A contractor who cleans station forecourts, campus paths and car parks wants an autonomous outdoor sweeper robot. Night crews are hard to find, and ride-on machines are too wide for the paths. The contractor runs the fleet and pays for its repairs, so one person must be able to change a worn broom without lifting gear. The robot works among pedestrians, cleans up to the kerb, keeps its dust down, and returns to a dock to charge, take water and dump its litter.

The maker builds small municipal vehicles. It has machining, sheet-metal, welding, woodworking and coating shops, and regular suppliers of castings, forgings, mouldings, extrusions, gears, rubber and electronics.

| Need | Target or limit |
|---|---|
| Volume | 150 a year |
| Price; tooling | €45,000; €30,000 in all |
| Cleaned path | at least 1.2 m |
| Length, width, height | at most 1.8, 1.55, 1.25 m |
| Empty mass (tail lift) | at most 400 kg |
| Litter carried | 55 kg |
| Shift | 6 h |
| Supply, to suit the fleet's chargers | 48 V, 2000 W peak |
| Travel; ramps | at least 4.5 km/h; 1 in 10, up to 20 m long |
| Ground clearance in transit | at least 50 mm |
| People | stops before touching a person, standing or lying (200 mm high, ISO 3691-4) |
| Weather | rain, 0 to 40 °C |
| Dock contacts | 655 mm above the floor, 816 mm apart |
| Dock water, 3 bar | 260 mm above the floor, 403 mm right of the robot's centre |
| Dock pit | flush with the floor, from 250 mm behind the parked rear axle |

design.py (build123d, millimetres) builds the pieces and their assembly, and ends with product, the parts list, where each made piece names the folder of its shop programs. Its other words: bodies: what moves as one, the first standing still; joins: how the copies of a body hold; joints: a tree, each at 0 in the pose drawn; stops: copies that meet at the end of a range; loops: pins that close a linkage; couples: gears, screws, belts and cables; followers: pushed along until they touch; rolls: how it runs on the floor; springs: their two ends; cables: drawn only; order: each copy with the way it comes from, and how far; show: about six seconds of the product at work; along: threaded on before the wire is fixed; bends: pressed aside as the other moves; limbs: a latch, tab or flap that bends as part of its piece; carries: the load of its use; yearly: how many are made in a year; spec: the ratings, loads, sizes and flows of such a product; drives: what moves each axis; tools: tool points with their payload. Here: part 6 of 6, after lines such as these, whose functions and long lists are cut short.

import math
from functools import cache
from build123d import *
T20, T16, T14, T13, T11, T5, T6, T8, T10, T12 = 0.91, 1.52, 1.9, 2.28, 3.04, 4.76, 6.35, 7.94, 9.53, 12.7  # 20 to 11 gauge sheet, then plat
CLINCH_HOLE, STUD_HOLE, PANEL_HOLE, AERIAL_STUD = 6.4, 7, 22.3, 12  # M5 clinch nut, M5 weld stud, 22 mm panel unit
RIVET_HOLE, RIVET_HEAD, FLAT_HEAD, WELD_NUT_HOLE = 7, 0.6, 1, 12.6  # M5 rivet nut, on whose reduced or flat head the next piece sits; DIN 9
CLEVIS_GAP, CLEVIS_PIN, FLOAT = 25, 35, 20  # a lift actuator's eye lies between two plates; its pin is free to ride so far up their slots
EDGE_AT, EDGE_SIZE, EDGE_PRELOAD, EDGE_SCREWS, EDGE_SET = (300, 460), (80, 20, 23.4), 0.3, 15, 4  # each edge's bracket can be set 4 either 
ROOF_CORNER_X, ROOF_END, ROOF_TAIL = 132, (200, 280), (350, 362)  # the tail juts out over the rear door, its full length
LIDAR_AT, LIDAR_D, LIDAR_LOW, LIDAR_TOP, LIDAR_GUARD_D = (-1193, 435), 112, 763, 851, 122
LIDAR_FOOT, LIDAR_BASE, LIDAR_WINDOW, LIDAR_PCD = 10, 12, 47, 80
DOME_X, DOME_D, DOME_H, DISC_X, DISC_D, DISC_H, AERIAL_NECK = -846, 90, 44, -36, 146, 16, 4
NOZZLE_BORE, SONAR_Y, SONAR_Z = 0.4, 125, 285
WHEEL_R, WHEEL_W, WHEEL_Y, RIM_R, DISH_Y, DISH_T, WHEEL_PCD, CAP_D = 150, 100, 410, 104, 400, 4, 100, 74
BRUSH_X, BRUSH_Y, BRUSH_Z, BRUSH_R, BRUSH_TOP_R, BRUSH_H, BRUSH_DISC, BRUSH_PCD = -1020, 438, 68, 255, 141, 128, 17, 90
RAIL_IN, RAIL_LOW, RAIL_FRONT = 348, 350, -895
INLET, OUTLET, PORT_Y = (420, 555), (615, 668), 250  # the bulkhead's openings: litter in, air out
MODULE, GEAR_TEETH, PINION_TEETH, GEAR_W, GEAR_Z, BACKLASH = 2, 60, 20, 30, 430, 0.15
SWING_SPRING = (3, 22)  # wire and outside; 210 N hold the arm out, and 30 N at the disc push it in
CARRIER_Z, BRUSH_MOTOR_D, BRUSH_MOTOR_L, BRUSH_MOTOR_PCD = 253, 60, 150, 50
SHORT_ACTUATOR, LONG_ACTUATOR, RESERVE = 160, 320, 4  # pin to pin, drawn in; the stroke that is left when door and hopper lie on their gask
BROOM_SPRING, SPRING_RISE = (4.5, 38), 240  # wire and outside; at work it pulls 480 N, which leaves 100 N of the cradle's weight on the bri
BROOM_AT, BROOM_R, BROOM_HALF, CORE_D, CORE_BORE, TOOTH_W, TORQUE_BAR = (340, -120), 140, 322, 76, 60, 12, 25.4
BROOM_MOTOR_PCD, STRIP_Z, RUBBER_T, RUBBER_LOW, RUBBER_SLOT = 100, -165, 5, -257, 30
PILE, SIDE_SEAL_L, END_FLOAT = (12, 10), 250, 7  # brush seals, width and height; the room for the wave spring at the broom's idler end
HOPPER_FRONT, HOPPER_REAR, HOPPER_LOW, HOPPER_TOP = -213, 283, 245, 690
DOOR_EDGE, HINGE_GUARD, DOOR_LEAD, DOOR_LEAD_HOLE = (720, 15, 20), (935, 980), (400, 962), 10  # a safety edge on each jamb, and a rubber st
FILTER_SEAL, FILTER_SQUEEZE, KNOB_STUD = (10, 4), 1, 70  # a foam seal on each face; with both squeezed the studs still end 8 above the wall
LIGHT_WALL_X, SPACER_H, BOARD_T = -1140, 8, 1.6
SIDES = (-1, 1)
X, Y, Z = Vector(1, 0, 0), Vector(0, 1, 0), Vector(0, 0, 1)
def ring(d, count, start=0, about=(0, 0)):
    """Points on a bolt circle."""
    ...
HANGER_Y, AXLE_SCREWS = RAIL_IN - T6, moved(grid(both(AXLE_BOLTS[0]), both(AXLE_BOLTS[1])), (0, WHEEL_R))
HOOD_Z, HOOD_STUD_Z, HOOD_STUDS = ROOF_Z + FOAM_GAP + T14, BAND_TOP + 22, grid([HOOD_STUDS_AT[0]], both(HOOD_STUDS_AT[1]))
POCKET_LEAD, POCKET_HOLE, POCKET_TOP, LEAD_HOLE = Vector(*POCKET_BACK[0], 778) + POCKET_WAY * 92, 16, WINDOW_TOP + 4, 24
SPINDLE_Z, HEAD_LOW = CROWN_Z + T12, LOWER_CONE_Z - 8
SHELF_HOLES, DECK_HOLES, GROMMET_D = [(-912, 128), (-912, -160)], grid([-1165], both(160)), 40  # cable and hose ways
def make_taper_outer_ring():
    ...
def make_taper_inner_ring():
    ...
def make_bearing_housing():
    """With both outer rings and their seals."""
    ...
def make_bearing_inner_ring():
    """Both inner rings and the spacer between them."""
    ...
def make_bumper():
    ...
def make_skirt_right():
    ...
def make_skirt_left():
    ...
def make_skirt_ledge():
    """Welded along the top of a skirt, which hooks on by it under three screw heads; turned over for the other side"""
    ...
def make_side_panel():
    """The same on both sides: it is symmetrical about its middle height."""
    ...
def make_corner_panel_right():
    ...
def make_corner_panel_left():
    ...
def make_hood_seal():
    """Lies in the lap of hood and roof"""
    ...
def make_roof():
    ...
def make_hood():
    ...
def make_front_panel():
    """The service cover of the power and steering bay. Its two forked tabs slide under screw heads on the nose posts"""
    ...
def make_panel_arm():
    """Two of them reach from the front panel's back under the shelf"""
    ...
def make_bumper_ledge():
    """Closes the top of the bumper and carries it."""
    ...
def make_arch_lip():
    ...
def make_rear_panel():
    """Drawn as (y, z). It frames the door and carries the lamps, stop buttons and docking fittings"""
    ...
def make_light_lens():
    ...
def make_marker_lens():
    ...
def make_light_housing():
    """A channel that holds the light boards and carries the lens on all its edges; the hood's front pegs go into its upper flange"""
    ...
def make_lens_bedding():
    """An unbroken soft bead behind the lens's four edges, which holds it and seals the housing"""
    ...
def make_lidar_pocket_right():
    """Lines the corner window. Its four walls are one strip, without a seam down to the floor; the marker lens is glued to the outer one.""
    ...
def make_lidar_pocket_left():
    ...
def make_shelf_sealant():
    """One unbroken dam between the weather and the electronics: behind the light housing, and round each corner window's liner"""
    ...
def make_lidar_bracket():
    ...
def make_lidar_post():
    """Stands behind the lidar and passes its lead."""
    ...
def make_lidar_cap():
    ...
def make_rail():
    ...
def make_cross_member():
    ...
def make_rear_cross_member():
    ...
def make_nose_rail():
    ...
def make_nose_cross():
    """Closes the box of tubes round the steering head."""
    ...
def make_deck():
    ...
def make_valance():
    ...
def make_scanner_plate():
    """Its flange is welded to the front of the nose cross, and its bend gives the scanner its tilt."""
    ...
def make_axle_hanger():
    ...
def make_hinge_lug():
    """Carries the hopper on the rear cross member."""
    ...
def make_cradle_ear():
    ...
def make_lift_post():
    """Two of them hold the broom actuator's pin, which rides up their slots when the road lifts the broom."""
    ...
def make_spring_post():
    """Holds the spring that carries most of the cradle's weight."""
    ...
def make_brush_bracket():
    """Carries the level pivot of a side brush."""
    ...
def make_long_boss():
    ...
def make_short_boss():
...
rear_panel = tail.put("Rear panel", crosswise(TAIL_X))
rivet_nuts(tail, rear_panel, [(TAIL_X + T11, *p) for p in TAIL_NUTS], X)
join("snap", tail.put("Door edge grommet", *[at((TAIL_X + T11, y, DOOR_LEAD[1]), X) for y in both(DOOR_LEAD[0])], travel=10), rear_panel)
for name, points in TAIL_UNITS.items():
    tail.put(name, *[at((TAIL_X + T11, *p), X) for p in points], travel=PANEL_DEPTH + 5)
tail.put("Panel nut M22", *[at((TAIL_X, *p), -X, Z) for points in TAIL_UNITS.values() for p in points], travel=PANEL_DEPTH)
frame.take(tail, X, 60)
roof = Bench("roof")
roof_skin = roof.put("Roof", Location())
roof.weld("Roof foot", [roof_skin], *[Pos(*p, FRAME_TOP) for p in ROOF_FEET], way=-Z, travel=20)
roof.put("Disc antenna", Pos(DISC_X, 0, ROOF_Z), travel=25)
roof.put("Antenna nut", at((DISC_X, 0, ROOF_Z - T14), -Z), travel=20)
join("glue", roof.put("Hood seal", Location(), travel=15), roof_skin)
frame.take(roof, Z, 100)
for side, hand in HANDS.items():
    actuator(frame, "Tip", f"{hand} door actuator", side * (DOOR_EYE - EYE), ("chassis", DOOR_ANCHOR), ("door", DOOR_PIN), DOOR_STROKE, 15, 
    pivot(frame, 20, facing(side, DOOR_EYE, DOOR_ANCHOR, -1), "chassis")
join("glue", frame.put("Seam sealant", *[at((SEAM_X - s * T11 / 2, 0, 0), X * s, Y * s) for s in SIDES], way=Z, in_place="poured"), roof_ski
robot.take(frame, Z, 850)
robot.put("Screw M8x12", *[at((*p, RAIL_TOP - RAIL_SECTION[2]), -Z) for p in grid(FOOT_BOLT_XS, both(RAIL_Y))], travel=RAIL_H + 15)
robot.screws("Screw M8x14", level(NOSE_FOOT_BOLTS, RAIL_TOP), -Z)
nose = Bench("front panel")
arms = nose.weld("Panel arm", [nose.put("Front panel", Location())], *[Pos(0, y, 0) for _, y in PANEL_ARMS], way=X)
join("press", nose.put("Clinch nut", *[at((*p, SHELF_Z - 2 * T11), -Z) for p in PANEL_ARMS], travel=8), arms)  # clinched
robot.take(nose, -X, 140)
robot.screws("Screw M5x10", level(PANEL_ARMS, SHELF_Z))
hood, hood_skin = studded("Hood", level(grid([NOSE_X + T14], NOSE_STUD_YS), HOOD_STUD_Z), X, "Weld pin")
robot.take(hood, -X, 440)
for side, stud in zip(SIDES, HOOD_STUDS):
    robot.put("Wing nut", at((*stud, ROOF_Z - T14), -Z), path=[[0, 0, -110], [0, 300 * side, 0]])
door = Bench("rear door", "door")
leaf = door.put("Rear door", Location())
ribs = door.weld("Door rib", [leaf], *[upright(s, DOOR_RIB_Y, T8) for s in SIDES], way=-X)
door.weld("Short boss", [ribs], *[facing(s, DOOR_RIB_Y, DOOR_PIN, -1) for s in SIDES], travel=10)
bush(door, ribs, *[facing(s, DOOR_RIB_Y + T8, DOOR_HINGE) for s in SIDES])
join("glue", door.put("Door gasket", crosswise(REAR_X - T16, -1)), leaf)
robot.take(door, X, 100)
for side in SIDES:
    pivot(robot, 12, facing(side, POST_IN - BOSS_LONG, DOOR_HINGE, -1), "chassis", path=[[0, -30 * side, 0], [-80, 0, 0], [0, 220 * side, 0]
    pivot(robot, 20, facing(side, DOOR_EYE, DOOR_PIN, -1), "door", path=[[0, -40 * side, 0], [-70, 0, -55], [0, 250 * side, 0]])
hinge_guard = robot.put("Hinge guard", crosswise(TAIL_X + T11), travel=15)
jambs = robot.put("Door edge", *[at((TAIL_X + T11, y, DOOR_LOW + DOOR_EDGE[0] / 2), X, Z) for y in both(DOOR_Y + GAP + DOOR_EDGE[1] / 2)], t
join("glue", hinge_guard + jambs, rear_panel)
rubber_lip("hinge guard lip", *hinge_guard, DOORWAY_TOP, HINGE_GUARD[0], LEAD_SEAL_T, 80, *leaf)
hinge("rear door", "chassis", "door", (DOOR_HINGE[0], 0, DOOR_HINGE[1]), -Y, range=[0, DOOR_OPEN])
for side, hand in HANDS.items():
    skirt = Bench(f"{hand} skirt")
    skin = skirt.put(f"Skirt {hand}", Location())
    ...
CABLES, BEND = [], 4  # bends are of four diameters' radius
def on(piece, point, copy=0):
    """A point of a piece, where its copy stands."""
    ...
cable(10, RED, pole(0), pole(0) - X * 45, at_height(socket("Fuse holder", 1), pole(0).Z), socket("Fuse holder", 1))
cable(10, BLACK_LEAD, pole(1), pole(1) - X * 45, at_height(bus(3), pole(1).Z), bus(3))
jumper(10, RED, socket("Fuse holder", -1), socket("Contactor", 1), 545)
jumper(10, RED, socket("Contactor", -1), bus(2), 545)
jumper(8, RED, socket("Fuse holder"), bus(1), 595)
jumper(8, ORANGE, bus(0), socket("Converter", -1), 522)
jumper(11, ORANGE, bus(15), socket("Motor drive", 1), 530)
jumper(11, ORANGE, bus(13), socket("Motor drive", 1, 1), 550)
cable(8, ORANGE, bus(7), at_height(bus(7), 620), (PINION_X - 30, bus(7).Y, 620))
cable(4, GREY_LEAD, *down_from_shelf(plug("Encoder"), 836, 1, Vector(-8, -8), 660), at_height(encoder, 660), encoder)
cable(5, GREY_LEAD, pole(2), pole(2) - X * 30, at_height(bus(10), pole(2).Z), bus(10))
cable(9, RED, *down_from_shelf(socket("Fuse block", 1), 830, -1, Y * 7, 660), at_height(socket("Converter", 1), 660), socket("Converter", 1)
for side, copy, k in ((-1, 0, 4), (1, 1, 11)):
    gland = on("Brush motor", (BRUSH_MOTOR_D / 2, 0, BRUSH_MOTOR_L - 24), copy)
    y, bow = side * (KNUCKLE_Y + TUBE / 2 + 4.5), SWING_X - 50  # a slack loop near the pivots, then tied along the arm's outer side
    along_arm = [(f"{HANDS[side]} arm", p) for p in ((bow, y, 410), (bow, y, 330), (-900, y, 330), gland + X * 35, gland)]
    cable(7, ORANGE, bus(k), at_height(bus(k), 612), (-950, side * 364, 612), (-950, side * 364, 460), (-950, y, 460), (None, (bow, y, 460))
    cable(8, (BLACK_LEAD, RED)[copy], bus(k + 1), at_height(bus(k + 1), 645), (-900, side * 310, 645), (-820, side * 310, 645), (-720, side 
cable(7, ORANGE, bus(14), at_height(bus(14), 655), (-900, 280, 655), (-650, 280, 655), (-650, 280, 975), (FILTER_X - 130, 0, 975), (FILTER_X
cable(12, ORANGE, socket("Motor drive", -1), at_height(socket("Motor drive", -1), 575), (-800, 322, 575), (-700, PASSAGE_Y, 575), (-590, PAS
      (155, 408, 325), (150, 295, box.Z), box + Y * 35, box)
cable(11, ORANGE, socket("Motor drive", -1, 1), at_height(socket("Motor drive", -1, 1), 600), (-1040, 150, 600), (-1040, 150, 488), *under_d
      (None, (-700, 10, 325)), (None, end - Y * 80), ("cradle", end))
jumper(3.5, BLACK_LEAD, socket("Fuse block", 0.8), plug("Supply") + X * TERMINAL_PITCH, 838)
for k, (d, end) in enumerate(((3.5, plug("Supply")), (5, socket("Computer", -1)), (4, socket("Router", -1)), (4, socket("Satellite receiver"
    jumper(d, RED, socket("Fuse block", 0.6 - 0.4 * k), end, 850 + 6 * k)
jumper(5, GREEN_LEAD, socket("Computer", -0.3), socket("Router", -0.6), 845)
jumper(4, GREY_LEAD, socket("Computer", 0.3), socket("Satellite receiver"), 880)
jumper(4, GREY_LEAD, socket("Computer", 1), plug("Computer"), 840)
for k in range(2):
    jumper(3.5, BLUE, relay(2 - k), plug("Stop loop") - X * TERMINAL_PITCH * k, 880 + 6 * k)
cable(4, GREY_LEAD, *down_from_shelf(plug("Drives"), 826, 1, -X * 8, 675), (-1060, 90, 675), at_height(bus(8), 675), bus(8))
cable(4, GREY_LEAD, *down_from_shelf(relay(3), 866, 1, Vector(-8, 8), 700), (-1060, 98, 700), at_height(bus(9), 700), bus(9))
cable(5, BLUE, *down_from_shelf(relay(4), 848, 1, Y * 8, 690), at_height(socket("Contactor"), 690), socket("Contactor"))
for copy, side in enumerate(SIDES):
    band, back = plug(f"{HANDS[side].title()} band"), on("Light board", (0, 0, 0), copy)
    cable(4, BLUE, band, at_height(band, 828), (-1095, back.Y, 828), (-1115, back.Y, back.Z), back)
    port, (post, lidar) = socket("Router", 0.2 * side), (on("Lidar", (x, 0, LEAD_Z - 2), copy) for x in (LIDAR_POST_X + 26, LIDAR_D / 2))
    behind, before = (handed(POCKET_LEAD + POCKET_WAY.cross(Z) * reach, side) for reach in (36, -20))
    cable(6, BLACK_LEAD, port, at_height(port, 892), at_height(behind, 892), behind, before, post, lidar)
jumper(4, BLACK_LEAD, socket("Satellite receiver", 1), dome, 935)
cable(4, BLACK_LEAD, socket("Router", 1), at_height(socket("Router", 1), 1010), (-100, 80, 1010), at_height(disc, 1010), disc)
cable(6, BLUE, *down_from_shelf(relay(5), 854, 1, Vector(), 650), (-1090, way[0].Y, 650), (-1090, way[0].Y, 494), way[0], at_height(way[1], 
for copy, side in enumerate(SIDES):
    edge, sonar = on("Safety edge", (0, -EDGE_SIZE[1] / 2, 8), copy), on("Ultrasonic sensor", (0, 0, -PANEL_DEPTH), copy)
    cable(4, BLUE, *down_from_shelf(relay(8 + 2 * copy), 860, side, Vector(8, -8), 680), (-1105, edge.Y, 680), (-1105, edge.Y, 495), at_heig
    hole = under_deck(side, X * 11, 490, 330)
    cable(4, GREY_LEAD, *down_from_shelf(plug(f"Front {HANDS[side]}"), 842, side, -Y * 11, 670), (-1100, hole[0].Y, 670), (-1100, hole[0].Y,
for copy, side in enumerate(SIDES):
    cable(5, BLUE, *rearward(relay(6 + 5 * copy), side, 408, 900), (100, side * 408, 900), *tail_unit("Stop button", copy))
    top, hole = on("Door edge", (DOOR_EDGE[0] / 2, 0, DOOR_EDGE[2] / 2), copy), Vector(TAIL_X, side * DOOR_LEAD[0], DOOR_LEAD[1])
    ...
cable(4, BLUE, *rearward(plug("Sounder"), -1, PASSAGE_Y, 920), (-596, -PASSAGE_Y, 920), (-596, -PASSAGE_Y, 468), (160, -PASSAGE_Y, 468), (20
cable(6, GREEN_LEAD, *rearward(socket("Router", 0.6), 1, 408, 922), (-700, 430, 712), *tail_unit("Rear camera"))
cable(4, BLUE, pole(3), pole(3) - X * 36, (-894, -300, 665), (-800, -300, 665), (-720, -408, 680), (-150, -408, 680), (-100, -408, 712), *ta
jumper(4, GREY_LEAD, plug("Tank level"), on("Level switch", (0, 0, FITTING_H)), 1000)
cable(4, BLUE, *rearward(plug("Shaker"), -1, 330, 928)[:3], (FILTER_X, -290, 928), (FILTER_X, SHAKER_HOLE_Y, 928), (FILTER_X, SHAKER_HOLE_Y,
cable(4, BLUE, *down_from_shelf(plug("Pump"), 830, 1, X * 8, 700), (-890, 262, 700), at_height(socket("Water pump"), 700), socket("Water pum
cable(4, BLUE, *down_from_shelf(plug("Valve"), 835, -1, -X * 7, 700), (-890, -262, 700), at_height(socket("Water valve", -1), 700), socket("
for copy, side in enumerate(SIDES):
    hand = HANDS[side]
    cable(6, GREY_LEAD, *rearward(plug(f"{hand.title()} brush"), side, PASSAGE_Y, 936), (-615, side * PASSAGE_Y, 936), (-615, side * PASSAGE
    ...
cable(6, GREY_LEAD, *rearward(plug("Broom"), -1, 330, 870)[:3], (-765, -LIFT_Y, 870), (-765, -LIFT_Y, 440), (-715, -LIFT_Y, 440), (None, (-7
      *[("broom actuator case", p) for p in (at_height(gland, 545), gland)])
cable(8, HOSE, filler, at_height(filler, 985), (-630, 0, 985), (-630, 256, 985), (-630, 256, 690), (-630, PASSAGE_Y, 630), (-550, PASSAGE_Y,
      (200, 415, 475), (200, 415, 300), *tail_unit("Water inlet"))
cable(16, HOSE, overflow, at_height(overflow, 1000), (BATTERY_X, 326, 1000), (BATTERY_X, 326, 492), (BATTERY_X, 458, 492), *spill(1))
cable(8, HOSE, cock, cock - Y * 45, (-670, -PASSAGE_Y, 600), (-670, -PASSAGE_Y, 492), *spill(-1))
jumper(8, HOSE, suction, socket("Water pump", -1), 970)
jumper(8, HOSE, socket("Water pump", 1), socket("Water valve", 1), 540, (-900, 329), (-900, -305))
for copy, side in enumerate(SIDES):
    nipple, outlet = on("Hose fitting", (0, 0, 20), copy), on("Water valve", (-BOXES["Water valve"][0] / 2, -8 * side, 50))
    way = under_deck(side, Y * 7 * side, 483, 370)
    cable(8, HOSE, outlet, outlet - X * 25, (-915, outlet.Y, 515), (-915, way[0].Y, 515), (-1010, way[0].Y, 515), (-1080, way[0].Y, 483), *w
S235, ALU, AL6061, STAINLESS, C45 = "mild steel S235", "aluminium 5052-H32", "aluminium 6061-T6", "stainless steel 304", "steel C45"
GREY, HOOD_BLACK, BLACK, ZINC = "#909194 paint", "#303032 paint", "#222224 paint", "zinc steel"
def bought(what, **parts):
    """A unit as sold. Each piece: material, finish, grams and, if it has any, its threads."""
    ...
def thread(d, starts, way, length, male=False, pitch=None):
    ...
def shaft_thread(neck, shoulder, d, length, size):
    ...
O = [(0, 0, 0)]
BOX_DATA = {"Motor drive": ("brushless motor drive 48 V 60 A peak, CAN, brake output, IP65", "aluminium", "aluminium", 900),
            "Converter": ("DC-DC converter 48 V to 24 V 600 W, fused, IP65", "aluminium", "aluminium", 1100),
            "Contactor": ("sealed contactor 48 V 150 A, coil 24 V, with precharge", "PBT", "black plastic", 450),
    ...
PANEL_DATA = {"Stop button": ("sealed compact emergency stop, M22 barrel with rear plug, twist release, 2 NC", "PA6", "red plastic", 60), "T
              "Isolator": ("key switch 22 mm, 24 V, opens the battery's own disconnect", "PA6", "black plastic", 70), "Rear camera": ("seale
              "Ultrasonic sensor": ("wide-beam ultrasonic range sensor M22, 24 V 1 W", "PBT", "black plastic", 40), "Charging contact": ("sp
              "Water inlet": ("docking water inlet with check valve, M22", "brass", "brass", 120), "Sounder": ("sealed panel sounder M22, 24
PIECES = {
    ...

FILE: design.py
    **bought("blind rivet nut M5, reduced head, sheet 0.5-3, steel", Rivet_nut=(ZINC, ZINC, 1.64, thread(5, [(0, 0, -6.4)], -Z, 5.5))),
    **bought("blind rivet nut M5, flat head, sheet 0.5-3, steel", Flat_rivet_nut=(ZINC, ZINC, 2, thread(5, [(0, 0, -6.4)], -Z, 5.5))),
    **bought("low-head shoulder screw 7 x 2.5, head 18, M5 x 12, stainless, with locking patch", Ledge_screw=("stainless steel", "stainless steel", 7.8, thread(5, O, -Z, 12, True))),
    **bought("extension spring, wire 4.5, outer 38, 26 coils, free length 180, 4.3 N/mm", Broom_spring=("spring steel", ZINC, 370)),
    **bought("extension spring, wire 3, outer 22, 20 coils, free length 97, 6 N/mm", Swing_spring=("spring steel", ZINC, 72)),
    **bought("compression spring, wire 1.4, outer 14, 14 coils, free length 80, 1.4 N/mm", Lid_spring=("spring steel", ZINC, 8)),
    **bought("star knob 32 with stud M6 x 12", Idler_knob=("steel", "black plastic", 18, thread(6, O, -Z, 12, True))),
    **bought("star knob 25 with stud M5 x 20", Drawer_knob=("steel", "black plastic", 11, thread(5, O, -Z, 20, True))),
    **bought("flanged plain bush 25 x 28 x 16.5, flange 35, plastic", Pivot_bush=("filled pa6 with solid lubricant", "dark grey plastic", 3.6)),
    **bought("self-adhesive safety edge 20 x 24, 80 long, 24 V, switches at 1.5 mm", Safety_edge=("rubber EPDM", "black rubber", 25)),
    **bought("self-adhesive safety edge 15 x 20, 720 long, 24 V, switches at 1.5 mm, 10 mm of overtravel", Door_edge=("rubber EPDM", "black rubber", 140)),
    **bought("outdoor safety laser scanner, PL d, protective field 4 m, response 90 ms, two safe outputs, 24 V 5 W, IP67",
             Safety_scanner=("aluminium", BLACK, 1100), Scanner_window=("PC", "black plastic", 50)),
    **bought("self-adhesive foam sealing tape 12 x 4", Cheek_tape=("foam", "dark grey foam", 2)),
    **bought("self-adhesive brush seal, pile 12 x 10, 250 long", Side_brush_seal=("polypropylene felt pile", "dark grey felt", 5)),
    **bought("self-adhesive brush seal, pile 12 x 10, 690 long", Front_brush_seal=("polypropylene felt pile", "dark grey felt", 14)),
    **bought("polyurethane seam sealant", Seam_sealant=("rubber", "dark grey rubber", 3)),
    **bought("polyurethane sealant, black", Shelf_sealant=("rubber", "black rubber", 150)),
    **bought("elastic glazing adhesive for acrylic, black", Lens_bedding=("rubber", "black rubber", 130)),
    **bought("hexagon weld nut M10, DIN 929, steel", Weld_nut=("mild steel", BLACK, 9.6, thread(10, [(0, 0, -1.2)], Z, 9.2))),
    **bought("hardened dowel pin 12 m6 x 40, steel, ISO 8734", Stop_pin=("hardened steel, 60 HRC", "ground steel", 35.5)),
    **bought("flange nut M5, smooth, class 8, zinc plated, DIN 6923", Flange_nut_M5=("steel, class 8", ZINC, 2.1, thread(5, O, Z, 5))),
    **bought("hex lock nut M22x1, 26 across flats, 2.5 high", Panel_nut_M22=("brass", "nickel", 4, thread(22, O, Z, 2.5, pitch=1))),
    **bought("hex lock nut M12x1, 15 across flats, 2.5 high", Antenna_nut=("brass", "nickel", 2, thread(12, O, Z, 2.5, pitch=1))),
    **bought("weld stud M5 x 12, ISO 13918 PT, aluminium", Weld_stud=(ALU, "aluminium", 0.7, thread(5, [(0, 0, 1.5)], Z, 10.5, True))),
    **bought("plain weld pin 5 x 12, ISO 13918 UT, aluminium", Weld_pin=(ALU, "aluminium", 0.7)),
    **bought("bearing lock nut KM6, M30x1.5, with locking insert", Bearing_nut=("steel", "blackened steel", 43, thread(30, O, Z, 7, pitch=1.5))),
    **bought(f"star knob 40 with stud M8 x {KNOB_STUD}", Star_knob=("steel", "black plastic", 46, thread(8, [(0, 0, -KNOB_STUD)], Z, 30, True))),
    **bought("aluminium spacer 3.2 x 6 x 8", Board_spacer=("aluminium", "aluminium", 0.5)),
    **bought("flanged plain bush 10 x 12 x 10, flange 18, plastic", Bush=("filled pa6 with solid lubricant", "dark grey plastic", 0.7)),
    **bought("rubber grommet for a 40 hole in 5 mm plate", Deck_grommet=("rubber EPDM", "black rubber", 6)),
    **bought("rubber grommet for a 40 hole in 3 mm sheet", Shelf_grommet=("rubber EPDM", "black rubber", 5)),
    **bought("rubber grommet for a 24 hole in 2 mm sheet", Panel_grommet=("rubber EPDM", "black rubber", 2)),
    **bought("rubber grommet for a 10 hole and a 4 mm lead", Shaker_grommet=("rubber EPDM", "black rubber", 0.5)),
    **bought("sealing grommet for a 10 hole in 3 mm sheet and a 4 mm lead", Door_edge_grommet=("rubber EPDM", "black rubber", 0.6)),
    **bought("sealing grommet for a 16 hole in 2 mm sheet and a 6 mm lead", Lidar_grommet=("rubber EPDM", "black rubber", 1.5)),
    **bought("rotary shaft seal 40 x 62 x 7, type A, nbr", Lip_seal=("rubber NBR", "black rubber", 18)),
    **bought("sealed ball bearing 6204-2RS, 20 x 47 x 14", Wheel_bearing_outer=("bearing steel 100Cr6", "bright steel", 70), Wheel_bearing_inner=("bearing steel 100Cr6", "bright steel", 36)),
    **bought("taper roller bearing 30206, 30 x 62 x 17.25", Taper_cup=("bearing steel 100Cr6", "ground steel", 76), Taper_cone=("bearing steel 100Cr6", "ground steel", 154)),
    **bought("piloted oval flange unit with two sealed ball bearings 6204 and their spacer, shaft 20, bolts 90 apart", Bearing_housing=("aluminium and bearing steel", "aluminium", 330),
             Bearing_inner_ring=("bearing steel 100Cr6", "bright steel", 95)),
    **bought("crest-to-crest wave spring 60.5 x 67.5, stainless, free length 14, 5 N/mm", Broom_end_spring=("stainless spring steel 301", "stainless steel", 12)),
    **bought("transaxle with brushless motor 48 V 800 W, 32:1 gearbox, differential, encoder and 8 N m brake with a latching hand release",
             Transaxle=("aluminium and steel", "dark grey paint", 17000, [t for s in SIDES for t in thread(10, [(x, s * HANGER_Y, z - WHEEL_R) for x, z in AXLE_SCREWS], -Y * s, 16)]),
             Half_shaft=("steel", "bright steel", 1900, thread(10, [(0, 0, HUB_L - 0.5)], -Z, 23.5))),
    **bought("solid rubber wheel 300 x 100 on a steel rim, 4 holes on 100, 300 kg", Rear_rim=("steel", "#141416 paint", 2600), Rear_tyre=("rubber NR", "#333335 rubber", 4300)),
    **bought("solid rubber wheel 254 x 95, seats for two bearings 6204, 300 kg", Front_rim=("aluminium", BLACK, 2200), Front_tyre=("rubber NR", "#333335 rubber", 3200)),
    **bought("sealed servo gear motor 48 V 200 W, 50:1 planetary, square output flange, with encoder and CAN drive",
             Steering_servo=("aluminium and steel", "black paint", 2600), Servo_shaft=("steel", "bright steel", 120, shaft_thread(*SERVO_SHAFT))),
    **bought("absolute hollow-shaft encoder 58 mm, bore 15, with spring tether, CAN, 24 V 1 W", Steering_encoder=("aluminium", "aluminium", 180),
             Encoder_hub=("stainless steel", "stainless steel", 35, thread(4, [(COLLAR_R, 0, COLLAR_Z)], -X, 6))),
    **bought("sealed brushless gear motor 48 V 90 W, 30:1 planetary, 100 rpm, with CAN drive",
             Brush_motor=("aluminium and steel", BLACK, 2200, thread(5, ring(BRUSH_MOTOR_PCD, 4, 45), Z, 14)), Brush_motor_shaft=("steel", "blackened steel", 290, shaft_thread(*BRUSH_MOTOR_SHAFT))),
    **bought("brushless motor 48 V 800 W, 1500 rpm, with Hall sensors",
             Broom_motor=("aluminium and steel", "black paint", 6000, thread(6, ring(BROOM_MOTOR_PCD, 4, 45), Z, 14)), Broom_motor_shaft=("steel", "bright steel", 170, shaft_thread(*BROOM_MOTOR_SHAFT))),
    **bought("side brush 510 mm, nylon tufts on a disc with six M6 inserts", Brush_disc=("PP", "#1c1c1e plastic", 1100, thread(6, ring(BRUSH_PCD, 6), -Z, 14)), Brush_bristles=("nylon bristles", "#363638 plastic", 1100)),
    **bought("roller broom 280 x 644, polypropylene tufts on a toothed core", Broom_core=("PP", "black plastic", 1100), Broom_bristles=("polypropylene bristles", "#c9c46a plastic", 2600)),
    **bought("timing pulley HTD 5M, 24 teeth, 25 mm belt, bore 14, keyway", Motor_pulley=("steel", "blackened steel", 190)),
    **bought("timing pulley HTD 5M, 90 teeth, 25 mm belt, bore 20, keyway", Broom_pulley=("aluminium", "aluminium", 560)),
    **bought("electric linear actuator 24 V, 1500 N, 6 mm/s, stroke 50, end switches and feedback", Lift_actuator=("aluminium and zinc", "aluminium", 700), Lift_actuator_rod=("stainless steel", "chrome", 180)),
    **bought("electric linear actuator 24 V, 1500 N, 15 mm/s, stroke 200, end switches and feedback", Tip_actuator=("aluminium and zinc", "aluminium", 950), Tip_actuator_rod=("stainless steel", "chrome", 400)),
    **bought("brushless motor 48 V 250 W, 3000 rpm, with its drive, centrifugal fan wheel and scroll", Fan=("steel", "dark grey paint", 3800), Fan_impeller=("aluminium", "aluminium", 500)),
    **bought("pleated polyester panel filter 570 x 330 x 70 with foam seals", Filter=("polyester", "#e4e0d4 plastic", 1980), Filter_seal=("foam", "dark grey foam", 10)),
    **bought("vibration motor 24 V 20 W", Shaker=("aluminium", "blue paint", 400)),
    **bought("lithium iron phosphate battery 48 V 100 Ah with BMS, protection, thermistors and disconnect", Battery=("steel", "#27507a paint", 38000)),
    **bought("16-line lidar 24 V 10 W, Ethernet", Lidar=("aluminium", "aluminium", 760, thread(5, ring(LIDAR_PCD, 3, 60), Z, 9)), Lidar_window=("PC", "#06184a plastic", 80)),
    **bought("satellite dome antenna 90 mm, M12 stud", Dome_antenna=("ASA", "#c4c5c8 paint", 220, thread(12, O, -Z, AERIAL_DEPTH, True, 1))),
    **bought("satellite and mobile disc antenna 146 mm, M12 stud", Disc_antenna=("ASA", "#9a9b9e paint", 260, thread(12, O, -Z, AERIAL_DEPTH, True, 1))),
    **bought("flat misting nozzle M8, orifice 0.4, 0.13 l/min at 3 bar", Nozzle=("stainless steel", "stainless steel", 12, thread(8, O, -Z, 12, True))),
    **bought("push-in fitting M10 for 8 mm hose", Hose_fitting=("brass", "nickel", 16, thread(10, O, -Z, 12, True))),
    **bought("suction pipe with strainer and push-in seal", Suction_pipe=("PP", "black plastic", 40)),
    **bought("two-point float switch 24 V with push-in seal", Level_switch=("PP", "white plastic", 45)),
    **bought("tank inlet with push-in seal", Tank_filler=("PP", "black plastic", 12)),
    **bought("tank outlet 12 mm through, for 16 x 2 hose, with push-in seal", Overflow=("PP", "black plastic", 10)),
    **bought("tank cap 60 with push-in neck", Tank_cap=("PP", "blue plastic", 30)),
    **bought("drain cock with push-in seal, for 8 mm hose", Drain_cock=("PP", "black plastic", 25)),
    **{name: {"bought": what, "material": material, "finish": finish, "grams": grams} for name, (what, material, finish, grams) in BOX_DATA.items()},
    **{name: {"bought": what, "material": material, "finish": finish, "grams": grams, "threads": thread(22, O, -Z, 14, True, 1)} for name, (what, material, finish, grams) in PANEL_DATA.items()},
}

PIECES["Spindle"]["threads"] = thread(30, [(0, 0, NUT_Z - 1 - SPINDLE_Z)], Z, GEAR_Z - NUT_Z, True, 1.5)


if __name__ == "__main__":
    assembly = Compound(children=[
        *[place * make_rail() for place in PLACES["Rail"]],  # Rail
        *[place * make_cross_member() for place in PLACES["Cross member"]],  # Cross member
        *[place * make_rear_cross_member() for place in PLACES["Rear cross member"]],  # Rear cross member
        *[place * make_nose_rail() for place in PLACES["Nose rail"]],  # Nose rail
        *[place * make_nose_cross() for place in PLACES["Nose cross"]],  # Nose cross
        *[place * make_lidar_doubler() for place in PLACES["Lidar doubler"]],  # Lidar doubler
        *[place * make_deck() for place in PLACES["Deck"]],  # Deck
        *[place * make_valance() for place in PLACES["Valance"]],  # Valance
        *[place * make_scanner_plate() for place in PLACES["Scanner plate"]],  # Scanner plate
        *[place * make_axle_hanger() for place in PLACES["Axle hanger"]],  # Axle hanger
        *[place * make_hinge_lug() for place in PLACES["Hinge lug"]],  # Hinge lug
        *[place * make_cradle_ear() for place in PLACES["Cradle ear"]],  # Cradle ear
        *[place * make_lift_post() for place in PLACES["Lift post"]],  # Lift post
        *[place * make_spring_post() for place in PLACES["Spring post"]],  # Spring post
        *[place * make_brush_bracket() for place in PLACES["Brush bracket"]],  # Brush bracket
        *[place * make_chamber() for place in PLACES["Chamber"]],  # Chamber
        *[place * make_bulkhead() for place in PLACES["Bulkhead"]],  # Bulkhead
        *[place * make_deflector() for place in PLACES["Deflector"]],  # Deflector
        *[place * make_dust_drawer() for place in PLACES["Dust drawer"]],  # Dust drawer
        *[place * make_drawer_front() for place in PLACES["Drawer front"]],  # Drawer front
        *[place * make_filter_seat() for place in PLACES["Filter seat"]],  # Filter seat
        *[place * make_front_post() for place in PLACES["Front post"]],  # Front post
        *[place * make_rear_post() for place in PLACES["Rear post"]],  # Rear post
        *[place * make_nose_post() for place in PLACES["Nose post"]],  # Nose post
        *[place * make_top_rail() for place in PLACES["Top rail"]],  # Top rail
        *[place * make_cross_tube() for place in PLACES["Cross tube"]],  # Cross tube
        *[place * make_roof_bearer() for place in PLACES["Roof bearer"]],  # Roof bearer
        *[place * make_waist_rail() for place in PLACES["Waist rail"]],  # Waist rail
        *[place * make_nose_tube() for place in PLACES["Nose tube"]],  # Nose tube
        *[place * make_frame_foot() for place in PLACES["Frame foot"]],  # Frame foot
        *[place * make_pillar_strip() for place in PLACES["Pillar strip"]],  # Pillar strip
        *[place * make_door_anchor() for place in PLACES["Door anchor"]],  # Door anchor
        *[place * make_shelf() for place in PLACES["Shelf"]],  # Shelf
        *[place * make_fork_crown() for place in PLACES["Fork crown"]],  # Fork crown
        *[place * make_fork_leg() for place in PLACES["Fork leg"]],  # Fork leg
        *[place * make_knuckle() for place in PLACES["Knuckle"]],  # Knuckle
        *[place * make_brush_crank() for place in PLACES["Brush crank"]],  # Brush crank
        *[place * make_lift_stub() for place in PLACES["Lift stub"]],  # Lift stub
        *[place * make_swing_stub() for place in PLACES["Swing stub"]],  # Swing stub
        *[place * make_brush_arm() for place in PLACES["Brush arm"]],  # Brush arm
        *[place * make_arm_heel() for place in PLACES["Arm heel"]],  # Arm heel
        *[place * make_arm_horn() for place in PLACES["Arm horn"]],  # Arm horn
        *[place * make_carrier_upright() for place in PLACES["Carrier upright"]],  # Carrier upright
        *[place * make_carrier_deck() for place in PLACES["Carrier deck"]],  # Carrier deck
        *[place * make_cradle_drive_side() for place in PLACES["Cradle drive side"]],  # Cradle drive side
        *[place * make_cradle_lift_side() for place in PLACES["Cradle lift side"]],  # Cradle lift side
        *[place * make_idler_plate() for place in PLACES["Idler plate"]],  # Idler plate
        *[place * make_lift_lug() for place in PLACES["Lift lug"]],  # Lift lug
        *[place * make_torque_bar() for place in PLACES["Torque bar"]],  # Torque bar
        *[place * make_cradle_front() for place in PLACES["Cradle front"]],  # Cradle front
        *[place * make_cradle_back() for place in PLACES["Cradle back"]],  # Cradle back
        *[place * make_belt_guard() for place in PLACES["Belt guard"]],  # Belt guard
        *[place * make_light_housing() for place in PLACES["Light housing"]],  # Light housing
        *[place * make_filter_cover() for place in PLACES["Filter cover"]],  # Filter cover
        *[place * make_tank_tray() for place in PLACES["Tank tray"]],  # Tank tray
        *[place * make_steering_bridge() for place in PLACES["Steering bridge"]],  # Steering bridge
        *[place * make_edge_bracket() for place in PLACES["Edge bracket"]],  # Edge bracket
        *[place * make_side_strip() for place in PLACES["Side strip"]],  # Side strip
        *[place * make_cross_strip() for place in PLACES["Cross strip"]],  # Cross strip
        *[place * make_shaker_frame() for place in PLACES["Shaker frame"]],  # Shaker frame
        *[place * make_bumper() for place in PLACES["Bumper"]],  # Bumper
        *[place * make_bumper_ledge() for place in PLACES["Bumper ledge"]],  # Bumper ledge
        *[place * make_rear_panel() for place in PLACES["Rear panel"]],  # Rear panel
        *[place * make_rear_door() for place in PLACES["Rear door"]],  # Rear door
        *[place * make_door_rib() for place in PLACES["Door rib"]],  # Door rib
        *[place * make_skirt_left() for place in PLACES["Skirt left"]],  # Skirt left
        *[place * make_skirt_right() for place in PLACES["Skirt right"]],  # Skirt right
        *[place * make_skirt_ledge() for place in PLACES["Skirt ledge"]],  # Skirt ledge
        *[place * make_arch_lip() for place in PLACES["Arch lip"]],  # Arch lip
        *[place * make_side_panel() for place in PLACES["Side panel"]],  # Side panel
        *[place * make_corner_panel_left() for place in PLACES["Corner panel left"]],  # Corner panel left
        *[place * make_corner_panel_right() for place in PLACES["Corner panel right"]],  # Corner panel right
        *[place * make_roof() for place in PLACES["Roof"]],  # Roof
        *[place * make_hood() for place in PLACES["Hood"]],  # Hood
        *[place * make_front_panel() for place in PLACES["Front panel"]],  # Front panel
        *[place * make_panel_arm() for place in PLACES["Panel arm"]],  # Panel arm
        *[place * make_long_boss() for place in PLACES["Long boss"]],  # Long boss
        *[place * make_short_boss() for place in PLACES["Short boss"]],  # Short boss
        *[place * make_pin_boss() for place in PLACES["Pin boss"]],  # Pin boss
        *[place * make_anchor_boss() for place in PLACES["Anchor boss"]],  # Anchor boss
        *[place * make_hopper_trough() for place in PLACES["Hopper trough"]],  # Hopper trough
        *[place * make_hopper_hood() for place in PLACES["Hopper hood"]],  # Hopper hood
        *[place * make_hopper_doubler() for place in PLACES["Hopper doubler"]],  # Hopper doubler
        *[place * make_hopper_rib() for place in PLACES["Hopper rib"]],  # Hopper rib
        *[place * make_hopper_baffle() for place in PLACES["Hopper baffle"]],  # Hopper baffle
        *[place * make_tank_strap() for place in PLACES["Tank strap"]],  # Tank strap
        *[place * make_spindle() for place in PLACES["Spindle"]],  # Spindle
        *[place * make_steering_gear() for place in PLACES["Steering gear"]],  # Steering gear
        *[place * make_steering_pinion() for place in PLACES["Steering pinion"]],  # Steering pinion
        *[place * make_front_axle() for place in PLACES["Front axle"]],  # Front axle
        *[place * make_axle_spacer() for place in PLACES["Axle spacer"]],  # Axle spacer
        *[place * make_seal_sleeve() for place in PLACES["Seal sleeve"]],  # Seal sleeve
        *[place * make_rear_hub() for place in PLACES["Rear hub"]],  # Rear hub
        *[place * make_broom_drive_hub() for place in PLACES["Broom drive hub"]],  # Broom drive hub
        *[place * make_broom_idler_hub() for place in PLACES["Broom idler hub"]],  # Broom idler hub
        *[place * make_steering_head() for place in PLACES["Steering head"]],  # Steering head
        *[place * make_lidar_bracket() for place in PLACES["Lidar bracket"]],  # Lidar bracket
        *[place * make_lidar_post() for place in PLACES["Lidar post"]],  # Lidar post
        *[place * make_lidar_cap() for place in PLACES["Lidar cap"]],  # Lidar cap
        *[place * make_brush_hub() for place in PLACES["Brush hub"]],  # Brush hub
        *[place * make_spray_bar() for place in PLACES["Spray bar"]],  # Spray bar
        *[place * make_hub_cap() for place in PLACES["Hub cap"]],  # Hub cap
        *[place * make_roof_foot() for place in PLACES["Roof foot"]],  # Roof foot
        *[place * make_lidar_pocket_left() for place in PLACES["Lidar pocket left"]],  # Lidar pocket left
        *[place * make_lidar_pocket_right() for place in PLACES["Lidar pocket right"]],  # Lidar pocket right
        *[place * make_light_lens() for place in PLACES["Light lens"]],  # Light lens
        *[place * make_marker_lens() for place in PLACES["Marker lens"]],  # Marker lens
        *[place * make_side_rubber() for place in PLACES["Side rubber"]],  # Side rubber
        *[place * make_front_rubber() for place in PLACES["Front rubber"]],  # Front rubber
        *[place * make_rear_rubber() for place in PLACES["Rear rubber"]],  # Rear rubber
        *[place * make_throat_flap() for place in PLACES["Throat flap"]],  # Throat flap
        *[place * make_throat_gasket() for place in PLACES["Throat gasket"]],  # Throat gasket
        *[place * make_door_gasket() for place in PLACES["Door gasket"]],  # Door gasket
        *[place * make_drawer_gasket() for place in PLACES["Drawer gasket"]],  # Drawer gasket
        *[place * make_cover_gasket() for place in PLACES["Cover gasket"]],  # Cover gasket
        *[place * make_hood_seal() for place in PLACES["Hood seal"]],  # Hood seal
        *[place * make_lead_seal() for place in PLACES["Lead seal"]],  # Lead seal
        *[place * make_hinge_guard() for place in PLACES["Hinge guard"]],  # Hinge guard
        *[place * make_controller_cover() for place in PLACES["Controller cover"]],  # Controller cover
        *[place * make_controller_lid() for place in PLACES["Controller lid"]],  # Controller lid
        *[place * make_water_tank() for place in PLACES["Water tank"]],  # Water tank
        *[place * make_controller_board() for place in PLACES["Controller board"]],  # Controller board
        *[place * make_light_board() for place in PLACES["Light board"]],  # Light board
        *[place * make_cap_screw(3, 14) for place in PLACES["Screw M3x14"]],  # Screw M3x14
        *[place * make_cap_screw(4, 8) for place in PLACES["Screw M4x8"]],  # Screw M4x8

        *[place * make_cap_screw(5, 10) for place in PLACES["Screw M5x10"]],  # Screw M5x10
        *[place * make_cap_screw(5, 16) for place in PLACES["Screw M5x16"]],  # Screw M5x16
        *[place * make_cap_screw(5, 20) for place in PLACES["Screw M5x20"]],  # Screw M5x20
        *[place * make_cap_screw(5, 80) for place in PLACES["Screw M5x80"]],  # Screw M5x80
        *[place * make_cap_screw(6, 16) for place in PLACES["Screw M6x16"]],  # Screw M6x16
        *[place * make_cap_screw(6, 40) for place in PLACES["Screw M6x40"]],  # Screw M6x40
        *[place * make_cap_screw(8, 12) for place in PLACES["Screw M8x12"]],  # Screw M8x12
        *[place * make_cap_screw(8, 14) for place in PLACES["Screw M8x14"]],  # Screw M8x14
        *[place * make_cap_screw(8, 20) for place in PLACES["Screw M8x20"]],  # Screw M8x20
        *[place * make_cap_screw(8, 22) for place in PLACES["Screw M8x22"]],  # Screw M8x22
        *[place * make_cap_screw(10, 20) for place in PLACES["Screw M10x20"]],  # Screw M10x20
        *[place * make_cap_screw(10, 30) for place in PLACES["Screw M10x30"]],  # Screw M10x30
        *[place * make_cap_screw(12, 30) for place in PLACES["Screw M12x30"]],  # Screw M12x30
        *[place * make_cap_screw(5, 16) for place in PLACES["End screw M5x16"]],  # End screw M5x16
        *[place * make_cap_screw(8, 20) for place in PLACES["End screw M8x20"]],  # End screw M8x20
        *[place * make_cap_screw(10, 20) for place in PLACES["End screw M10x20"]],  # End screw M10x20
        *[place * make_button_screw(10) for place in PLACES["Button screw M5x10"]],  # Button screw M5x10
        *[place * make_button_screw(12) for place in PLACES["Button screw M5x12"]],  # Button screw M5x12
        *[place * make_button_screw(16) for place in PLACES["Button screw M5x16"]],  # Button screw M5x16
        *[place * make_button_screw(20) for place in PLACES["Button screw M5x20"]],  # Button screw M5x20
        *[place * make_ring(*WASHERS[5]) for place in PLACES["Washer M5"]],  # Washer M5
        *[place * make_ring(*WASHERS[8]) for place in PLACES["Washer M8"]],  # Washer M8
        *[place * make_ring(*WASHERS[10]) for place in PLACES["Washer M10"]],  # Washer M10
        *[place * make_shoulder_screw(10) for place in PLACES["Shoulder screw 10x10"]],  # Shoulder screw 10x10
        *[place * make_shoulder_screw(12) for place in PLACES["Shoulder screw 10x12"]],  # Shoulder screw 10x12
        *[place * make_shoulder_screw(20) for place in PLACES["Shoulder screw 10x20"]],  # Shoulder screw 10x20
        *[place * make_shoulder_screw(25) for place in PLACES["Shoulder screw 10x25"]],  # Shoulder screw 10x25
        *[place * make_shoulder_screw(30) for place in PLACES["Shoulder screw 10x30"]],  # Shoulder screw 10x30
        *[place * make_shoulder_screw(CLEVIS_PIN) for place in PLACES["Shoulder screw 10x35"]],  # Shoulder screw 10x35
        *[place * make_ledge_screw() for place in PLACES["Ledge screw"]],  # Ledge screw
        *[place * make_wing_nut() for place in PLACES["Wing nut"]],  # Wing nut
        *[place * make_dowel() for place in PLACES["Dowel"]],  # Dowel
        *[place * make_lock_nut() for place in PLACES["Lock nut M8"]],  # Lock nut M8
        *[place * make_wheel_bolt() for place in PLACES["Wheel bolt M10x16"]],  # Wheel bolt M10x16
        *[place * make_taper_outer_ring() for place in PLACES["Taper cup"]],  # Taper cup
        *[place * make_taper_inner_ring() for place in PLACES["Taper cone"]],  # Taper cone
        *[place * make_bearing_housing() for place in PLACES["Bearing housing"]],  # Bearing housing
        *[place * make_bearing_inner_ring() for place in PLACES["Bearing inner ring"]],  # Bearing inner ring
        *[place * make_nut(5, 8, 5, (11.8, 1)) for place in PLACES["Flange nut M5"]],  # Flange nut M5
        *[place * make_nut(3, 5.5, 2.4) for place in PLACES["Nut M3"]],  # Nut M3
        *[place * make_nut(22, 26, 2.5) for place in PLACES["Panel nut M22"]],  # Panel nut M22
        *[place * make_nut(AERIAL_STUD, 15, 2.5) for place in PLACES["Antenna nut"]],  # Antenna nut
        *[place * make_key(8, 7, KEY_L) for place in PLACES["Key 8x7"]],  # Key 8x7
        *[place * make_key(6, 6, PULLEY_KEY[1]) for place in PLACES["Key 6x6"]],  # Key 6x6
        *[place * make_ring(3.2, 6, SPACER_H) for place in PLACES["Board spacer"]],  # Board spacer
        *[place * make_grommet(GROMMET_D, T5) for place in PLACES["Deck grommet"]],  # Deck grommet
        *[place * make_grommet(GROMMET_D, T11) for place in PLACES["Shelf grommet"]],  # Shelf grommet
        *[place * make_grommet(LEAD_HOLE, T14) for place in PLACES["Panel grommet"]],  # Panel grommet
        *[place * make_wheel_bearing_outer() for place in PLACES["Wheel bearing outer"]],  # Wheel bearing outer
        *[place * make_wheel_bearing_inner() for place in PLACES["Wheel bearing inner"]],  # Wheel bearing inner
        *[place * make_encoder_hub() for place in PLACES["Encoder hub"]],  # Encoder hub
        *[place * make_set_screw() for place in PLACES["Set screw"]],  # Set screw
        *[place * make_grommet(SHAKER_HOLE, T13) for place in PLACES["Shaker grommet"]],  # Shaker grommet
        *[place * make_grommet(DOOR_LEAD_HOLE, T11) for place in PLACES["Door edge grommet"]],  # Door edge grommet
        *[place * make_grommet(POCKET_HOLE, T14, 6) for place in PLACES["Lidar grommet"]],  # Lidar grommet
        *[place * make_motor_shaft(*SERVO_SHAFT) for place in PLACES["Servo shaft"]],  # Servo shaft
        *[place * make_motor_shaft(*BRUSH_MOTOR_SHAFT) for place in PLACES["Brush motor shaft"]],  # Brush motor shaft
        *[place * make_motor_shaft(*BROOM_MOTOR_SHAFT) for place in PLACES["Broom motor shaft"]],  # Broom motor shaft
        *[place * make_actuator_case(SHORT_ACTUATOR) for place in PLACES["Lift actuator"]],  # Lift actuator
        *[place * make_actuator_rod(SHORT_ACTUATOR) for place in PLACES["Lift actuator rod"]],  # Lift actuator rod
        *[place * make_actuator_case(LONG_ACTUATOR) for place in PLACES["Tip actuator"]],  # Tip actuator
        *[place * make_actuator_rod(LONG_ACTUATOR) for place in PLACES["Tip actuator rod"]],  # Tip actuator rod
        *[place * make_fan_housing() for place in PLACES["Fan"]],  # Fan
        *[place * make_ring(96, LIDAR_D - 2, LIDAR_WINDOW, LIDAR_BASE) for place in PLACES["Lidar window"]],  # Lidar window
        *[place * make_clinch_nut() for place in PLACES["Clinch nut"]],  # Clinch nut
        *[place * make_clinch_stud() for place in PLACES["Clinch stud"]],  # Clinch stud
        *[place * make_rivet_nut() for place in PLACES["Rivet nut"]],  # Rivet nut
        *[place * make_rivet_nut(10, FLAT_HEAD) for place in PLACES["Flat rivet nut"]],  # Flat rivet nut
        *[place * make_weld_nut() for place in PLACES["Weld nut"]],  # Weld nut
        *[place * make_weld_stud() for place in PLACES["Weld stud"]],  # Weld stud
        *[place * make_weld_stud() for place in PLACES["Weld pin"]],  # Weld pin
        *[place * make_bush() for place in PLACES["Bush"]],  # Bush
        *[place * make_pivot_bush() for place in PLACES["Pivot bush"]],  # Pivot bush
        *[place * make_lid_spring() for place in PLACES["Lid spring"]],  # Lid spring
        *[place * make_ring(CORE_BORE + 0.5, CORE_D - 8.5, END_FLOAT) for place in PLACES["Broom end spring"]],  # Broom end spring
        *[place * make_pull_spring(*BROOM_SPRING, BROOM_SPRING_L) for place in PLACES["Broom spring"]],  # Broom spring
        *[place * make_pull_spring(*SWING_SPRING, SWING_SPRING_L) for place in PLACES["Swing spring"]],  # Swing spring
        *[place * make_stop_pin() for place in PLACES["Stop pin"]],  # Stop pin
        *[place * make_circlip() for place in PLACES["Circlip"]],  # Circlip
        *[place * make_bearing_nut() for place in PLACES["Bearing nut"]],  # Bearing nut
        *[place * make_lip_seal() for place in PLACES["Lip seal"]],  # Lip seal
        *[place * make_transaxle() for place in PLACES["Transaxle"]],  # Transaxle
        *[place * make_half_shaft() for place in PLACES["Half shaft"]],  # Half shaft
        *[place * make_rear_rim() for place in PLACES["Rear rim"]],  # Rear rim
        *[place * make_rear_tyre() for place in PLACES["Rear tyre"]],  # Rear tyre
        *[place * make_front_rim() for place in PLACES["Front rim"]],  # Front rim
        *[place * make_front_tyre() for place in PLACES["Front tyre"]],  # Front tyre
        *[place * make_steering_servo() for place in PLACES["Steering servo"]],  # Steering servo
        *[place * make_steering_encoder() for place in PLACES["Steering encoder"]],  # Steering encoder
        *[place * make_brush_motor() for place in PLACES["Brush motor"]],  # Brush motor
        *[place * make_broom_motor() for place in PLACES["Broom motor"]],  # Broom motor
        *[place * make_brush_disc() for place in PLACES["Brush disc"]],  # Brush disc
        *[place * make_brush_bristles() for place in PLACES["Brush bristles"]],  # Brush bristles
        *[place * make_broom_core() for place in PLACES["Broom core"]],  # Broom core
        *[place * make_broom_bristles() for place in PLACES["Broom bristles"]],  # Broom bristles
        *[place * make_motor_pulley() for place in PLACES["Motor pulley"]],  # Motor pulley
        *[place * make_broom_pulley() for place in PLACES["Broom pulley"]],  # Broom pulley
        *[place * make_belt() for place in PLACES["Belt"]],  # Belt
        *[place * make_filter() for place in PLACES["Filter"]],  # Filter
        *[place * make_filter_seal() for place in PLACES["Filter seal"]],  # Filter seal
        *[place * make_star_knob() for place in PLACES["Star knob"]],  # Star knob
        *[place * make_small_knob(32, 6, 12) for place in PLACES["Idler knob"]],  # Idler knob
        *[place * make_small_knob(25, 5, 20) for place in PLACES["Drawer knob"]],  # Drawer knob
        *[place * make_shaker() for place in PLACES["Shaker"]],  # Shaker
        *[place * make_fan_impeller() for place in PLACES["Fan impeller"]],  # Fan impeller
        *[place * make_battery() for place in PLACES["Battery"]],  # Battery
        *[place * make_dome_antenna() for place in PLACES["Dome antenna"]],  # Dome antenna
        *[place * make_disc_antenna() for place in PLACES["Disc antenna"]],  # Disc antenna
        *[place * make_lidar() for place in PLACES["Lidar"]],  # Lidar
        *[place * make_nozzle() for place in PLACES["Nozzle"]],  # Nozzle
        *[place * make_hose_fitting() for place in PLACES["Hose fitting"]],  # Hose fitting
        *[place * make_box("Motor drive") for place in PLACES["Motor drive"]],  # Motor drive
        *[place * make_box("Converter") for place in PLACES["Converter"]],  # Converter
        *[place * make_box("Contactor") for place in PLACES["Contactor"]],  # Contactor
        *[place * make_box("Fuse holder") for place in PLACES["Fuse holder"]],  # Fuse holder
        *[place * make_box("Fuse block") for place in PLACES["Fuse block"]],  # Fuse block
        *[place * make_box("Busbar block") for place in PLACES["Busbar block"]],  # Busbar block
        *[place * make_box("Water pump") for place in PLACES["Water pump"]],  # Water pump
        *[place * make_box("Water valve") for place in PLACES["Water valve"]],  # Water valve
        *[place * make_box("Computer") for place in PLACES["Computer"]],  # Computer
        *[place * make_box("Router") for place in PLACES["Router"]],  # Router
        *[place * make_box("Satellite receiver") for place in PLACES["Satellite receiver"]],  # Satellite receiver
        *[place * make_box("Safety relay") for place in PLACES["Safety relay"]],  # Safety relay
        *[place * make_panel_unit("Stop button") for place in PLACES["Stop button"]],  # Stop button
        *[place * make_panel_unit("Tail lamp") for place in PLACES["Tail lamp"]],  # Tail lamp
        *[place * make_panel_unit("Isolator") for place in PLACES["Isolator"]],  # Isolator
        *[place * make_panel_unit("Rear camera") for place in PLACES["Rear camera"]],  # Rear camera
        *[place * make_panel_unit("Ultrasonic sensor") for place in PLACES["Ultrasonic sensor"]],  # Ultrasonic sensor
        *[place * make_panel_unit("Charging contact") for place in PLACES["Charging contact"]],  # Charging contact
        *[place * make_panel_unit("Water inlet") for place in PLACES["Water inlet"]],  # Water inlet
        *[place * make_panel_unit("Sounder") for place in PLACES["Sounder"]],  # Sounder

        *[place * make_tank_fitting(TANK_FITTINGS["Suction pipe"]) for place in PLACES["Suction pipe"]],  # Suction pipe
        *[place * make_tank_fitting(TANK_FITTINGS["Level switch"]) for place in PLACES["Level switch"]],  # Level switch
        *[place * make_tank_fitting(TANK_FITTINGS["Tank filler"]) for place in PLACES["Tank filler"]],  # Tank filler
        *[place * make_tank_fitting(TANK_FITTINGS["Overflow"], OVERFLOW_BORE) for place in PLACES["Overflow"]],  # Overflow
        *[place * make_tank_cap() for place in PLACES["Tank cap"]],  # Tank cap
        *[place * make_drain_cock() for place in PLACES["Drain cock"]],  # Drain cock
        *[place * make_safety_edge(*EDGE_SIZE) for place in PLACES["Safety edge"]],  # Safety edge
        *[place * make_safety_edge(*DOOR_EDGE) for place in PLACES["Door edge"]],  # Door edge
        *[place * make_safety_scanner() for place in PLACES["Safety scanner"]],  # Safety scanner
        *[place * make_scanner_window() for place in PLACES["Scanner window"]],  # Scanner window
        *[place * make_cheek_tape() for place in PLACES["Cheek tape"]],  # Cheek tape
        *[place * make_brush_seal(SIDE_SEAL_L) for place in PLACES["Side brush seal"]],  # Side brush seal
        *[place * make_brush_seal(2 * RAIL_IN - 6) for place in PLACES["Front brush seal"]],  # Front brush seal
        *[place * make_seam_sealant() for place in PLACES["Seam sealant"]],  # Seam sealant
        *[place * make_shelf_sealant() for place in PLACES["Shelf sealant"]],  # Shelf sealant
        *[place * make_lens_bedding() for place in PLACES["Lens bedding"]],  # Lens bedding
    ])

LOWERED = {"left brush actuator": BRUSH_WORK, "right brush actuator": BRUSH_WORK, "broom actuator": BROOM_WORK}
product = {
    "name": "Driverless outdoor sweeper",
    "yearly": 150,
    "pieces": PIECES,
    "bodies": BODIES,
    "joins": JOINS,
    "joints": JOINTS,
    "stops": STOPS,
    "loops": LOOPS,
    "followers": FOLLOWERS,
    "springs": SPRINGS,
    "bends": [[edge, *shell] for edge in edges] + [[seal, *chamber] for seal in side_seals] + [front_seal + walls[:1]],
    "limbs": LIMBS,
    "couples": [{"follows": "steering pinion", "drive": "steer", "ratio": -GEAR_TEETH / PINION_TEETH, "between": pinion + gear},
                {"follows": "broom motor", "drive": "broom", "between": pulleys[::-1], "belt": belt[0]}],
    "drives": DRIVES,
    "rolls": {"along": [-1, 0, 0], "wheels": [["front wheel", front_tyre], ["left wheel", rear_tyres[0]], ["right wheel", rear_tyres[1]]]},
    # The payload is the litter in the hopper.
    "tools": [{"on": trough[0], "at": [(HOPPER_FRONT + HOPPER_REAR) / 2, 0, INLET[0]], "payload_kg": 55}],
    "carries": [{"on": tank, "newtons": 275}],
    "cables": CABLES,
    "order": robot.steps,
    "show": [{"move": LOWERED, "seconds": 0.8},
             {"move": {"roll": 600, "left brush": 720, "right brush": 720, "broom": 1440, "fan": 2880}, "seconds": 1.8, "steady": True},
             {"move": {"steer": 45, **dict.fromkeys(LOWERED, 0)}, "seconds": 0.7},
             {"move": {"steer": 0, **DOOR_UP}, "seconds": 0.8},
             {"move": {"left hopper actuator": TIP_STROKE}, "seconds": 1},
             {"move": {"left hopper actuator": 0}, "seconds": 0.7},
             {"move": dict.fromkeys(DOOR_UP, 0), "seconds": 0.6}],
    # 2000 W is the peak. Sweeping takes about 760 W (travel 200, broom 220, fan 150, brushes 80, electronics 110): 4.6 kWh in 6 hours, of the battery's 5.1.
    "spec": {"size": [ROOF_TAIL[0] - BRUSH_X + BRUSH_R, 2 * (BRUSH_Y + BRUSH_R), round(HOOD_Z + DOME_H + 3)], "grams": 320000, "volts": 48, "watts": 2000, "run_hours": 6,
             "flows": [{"of": "water", "bar": 3, "in": list(on("Hose fitting", (0, 0, 18), k // 3)), "out": list(on("Nozzle", (0, 0, 12.5), k)), "bore": NOZZLE_BORE} for k in range(6)]},
}
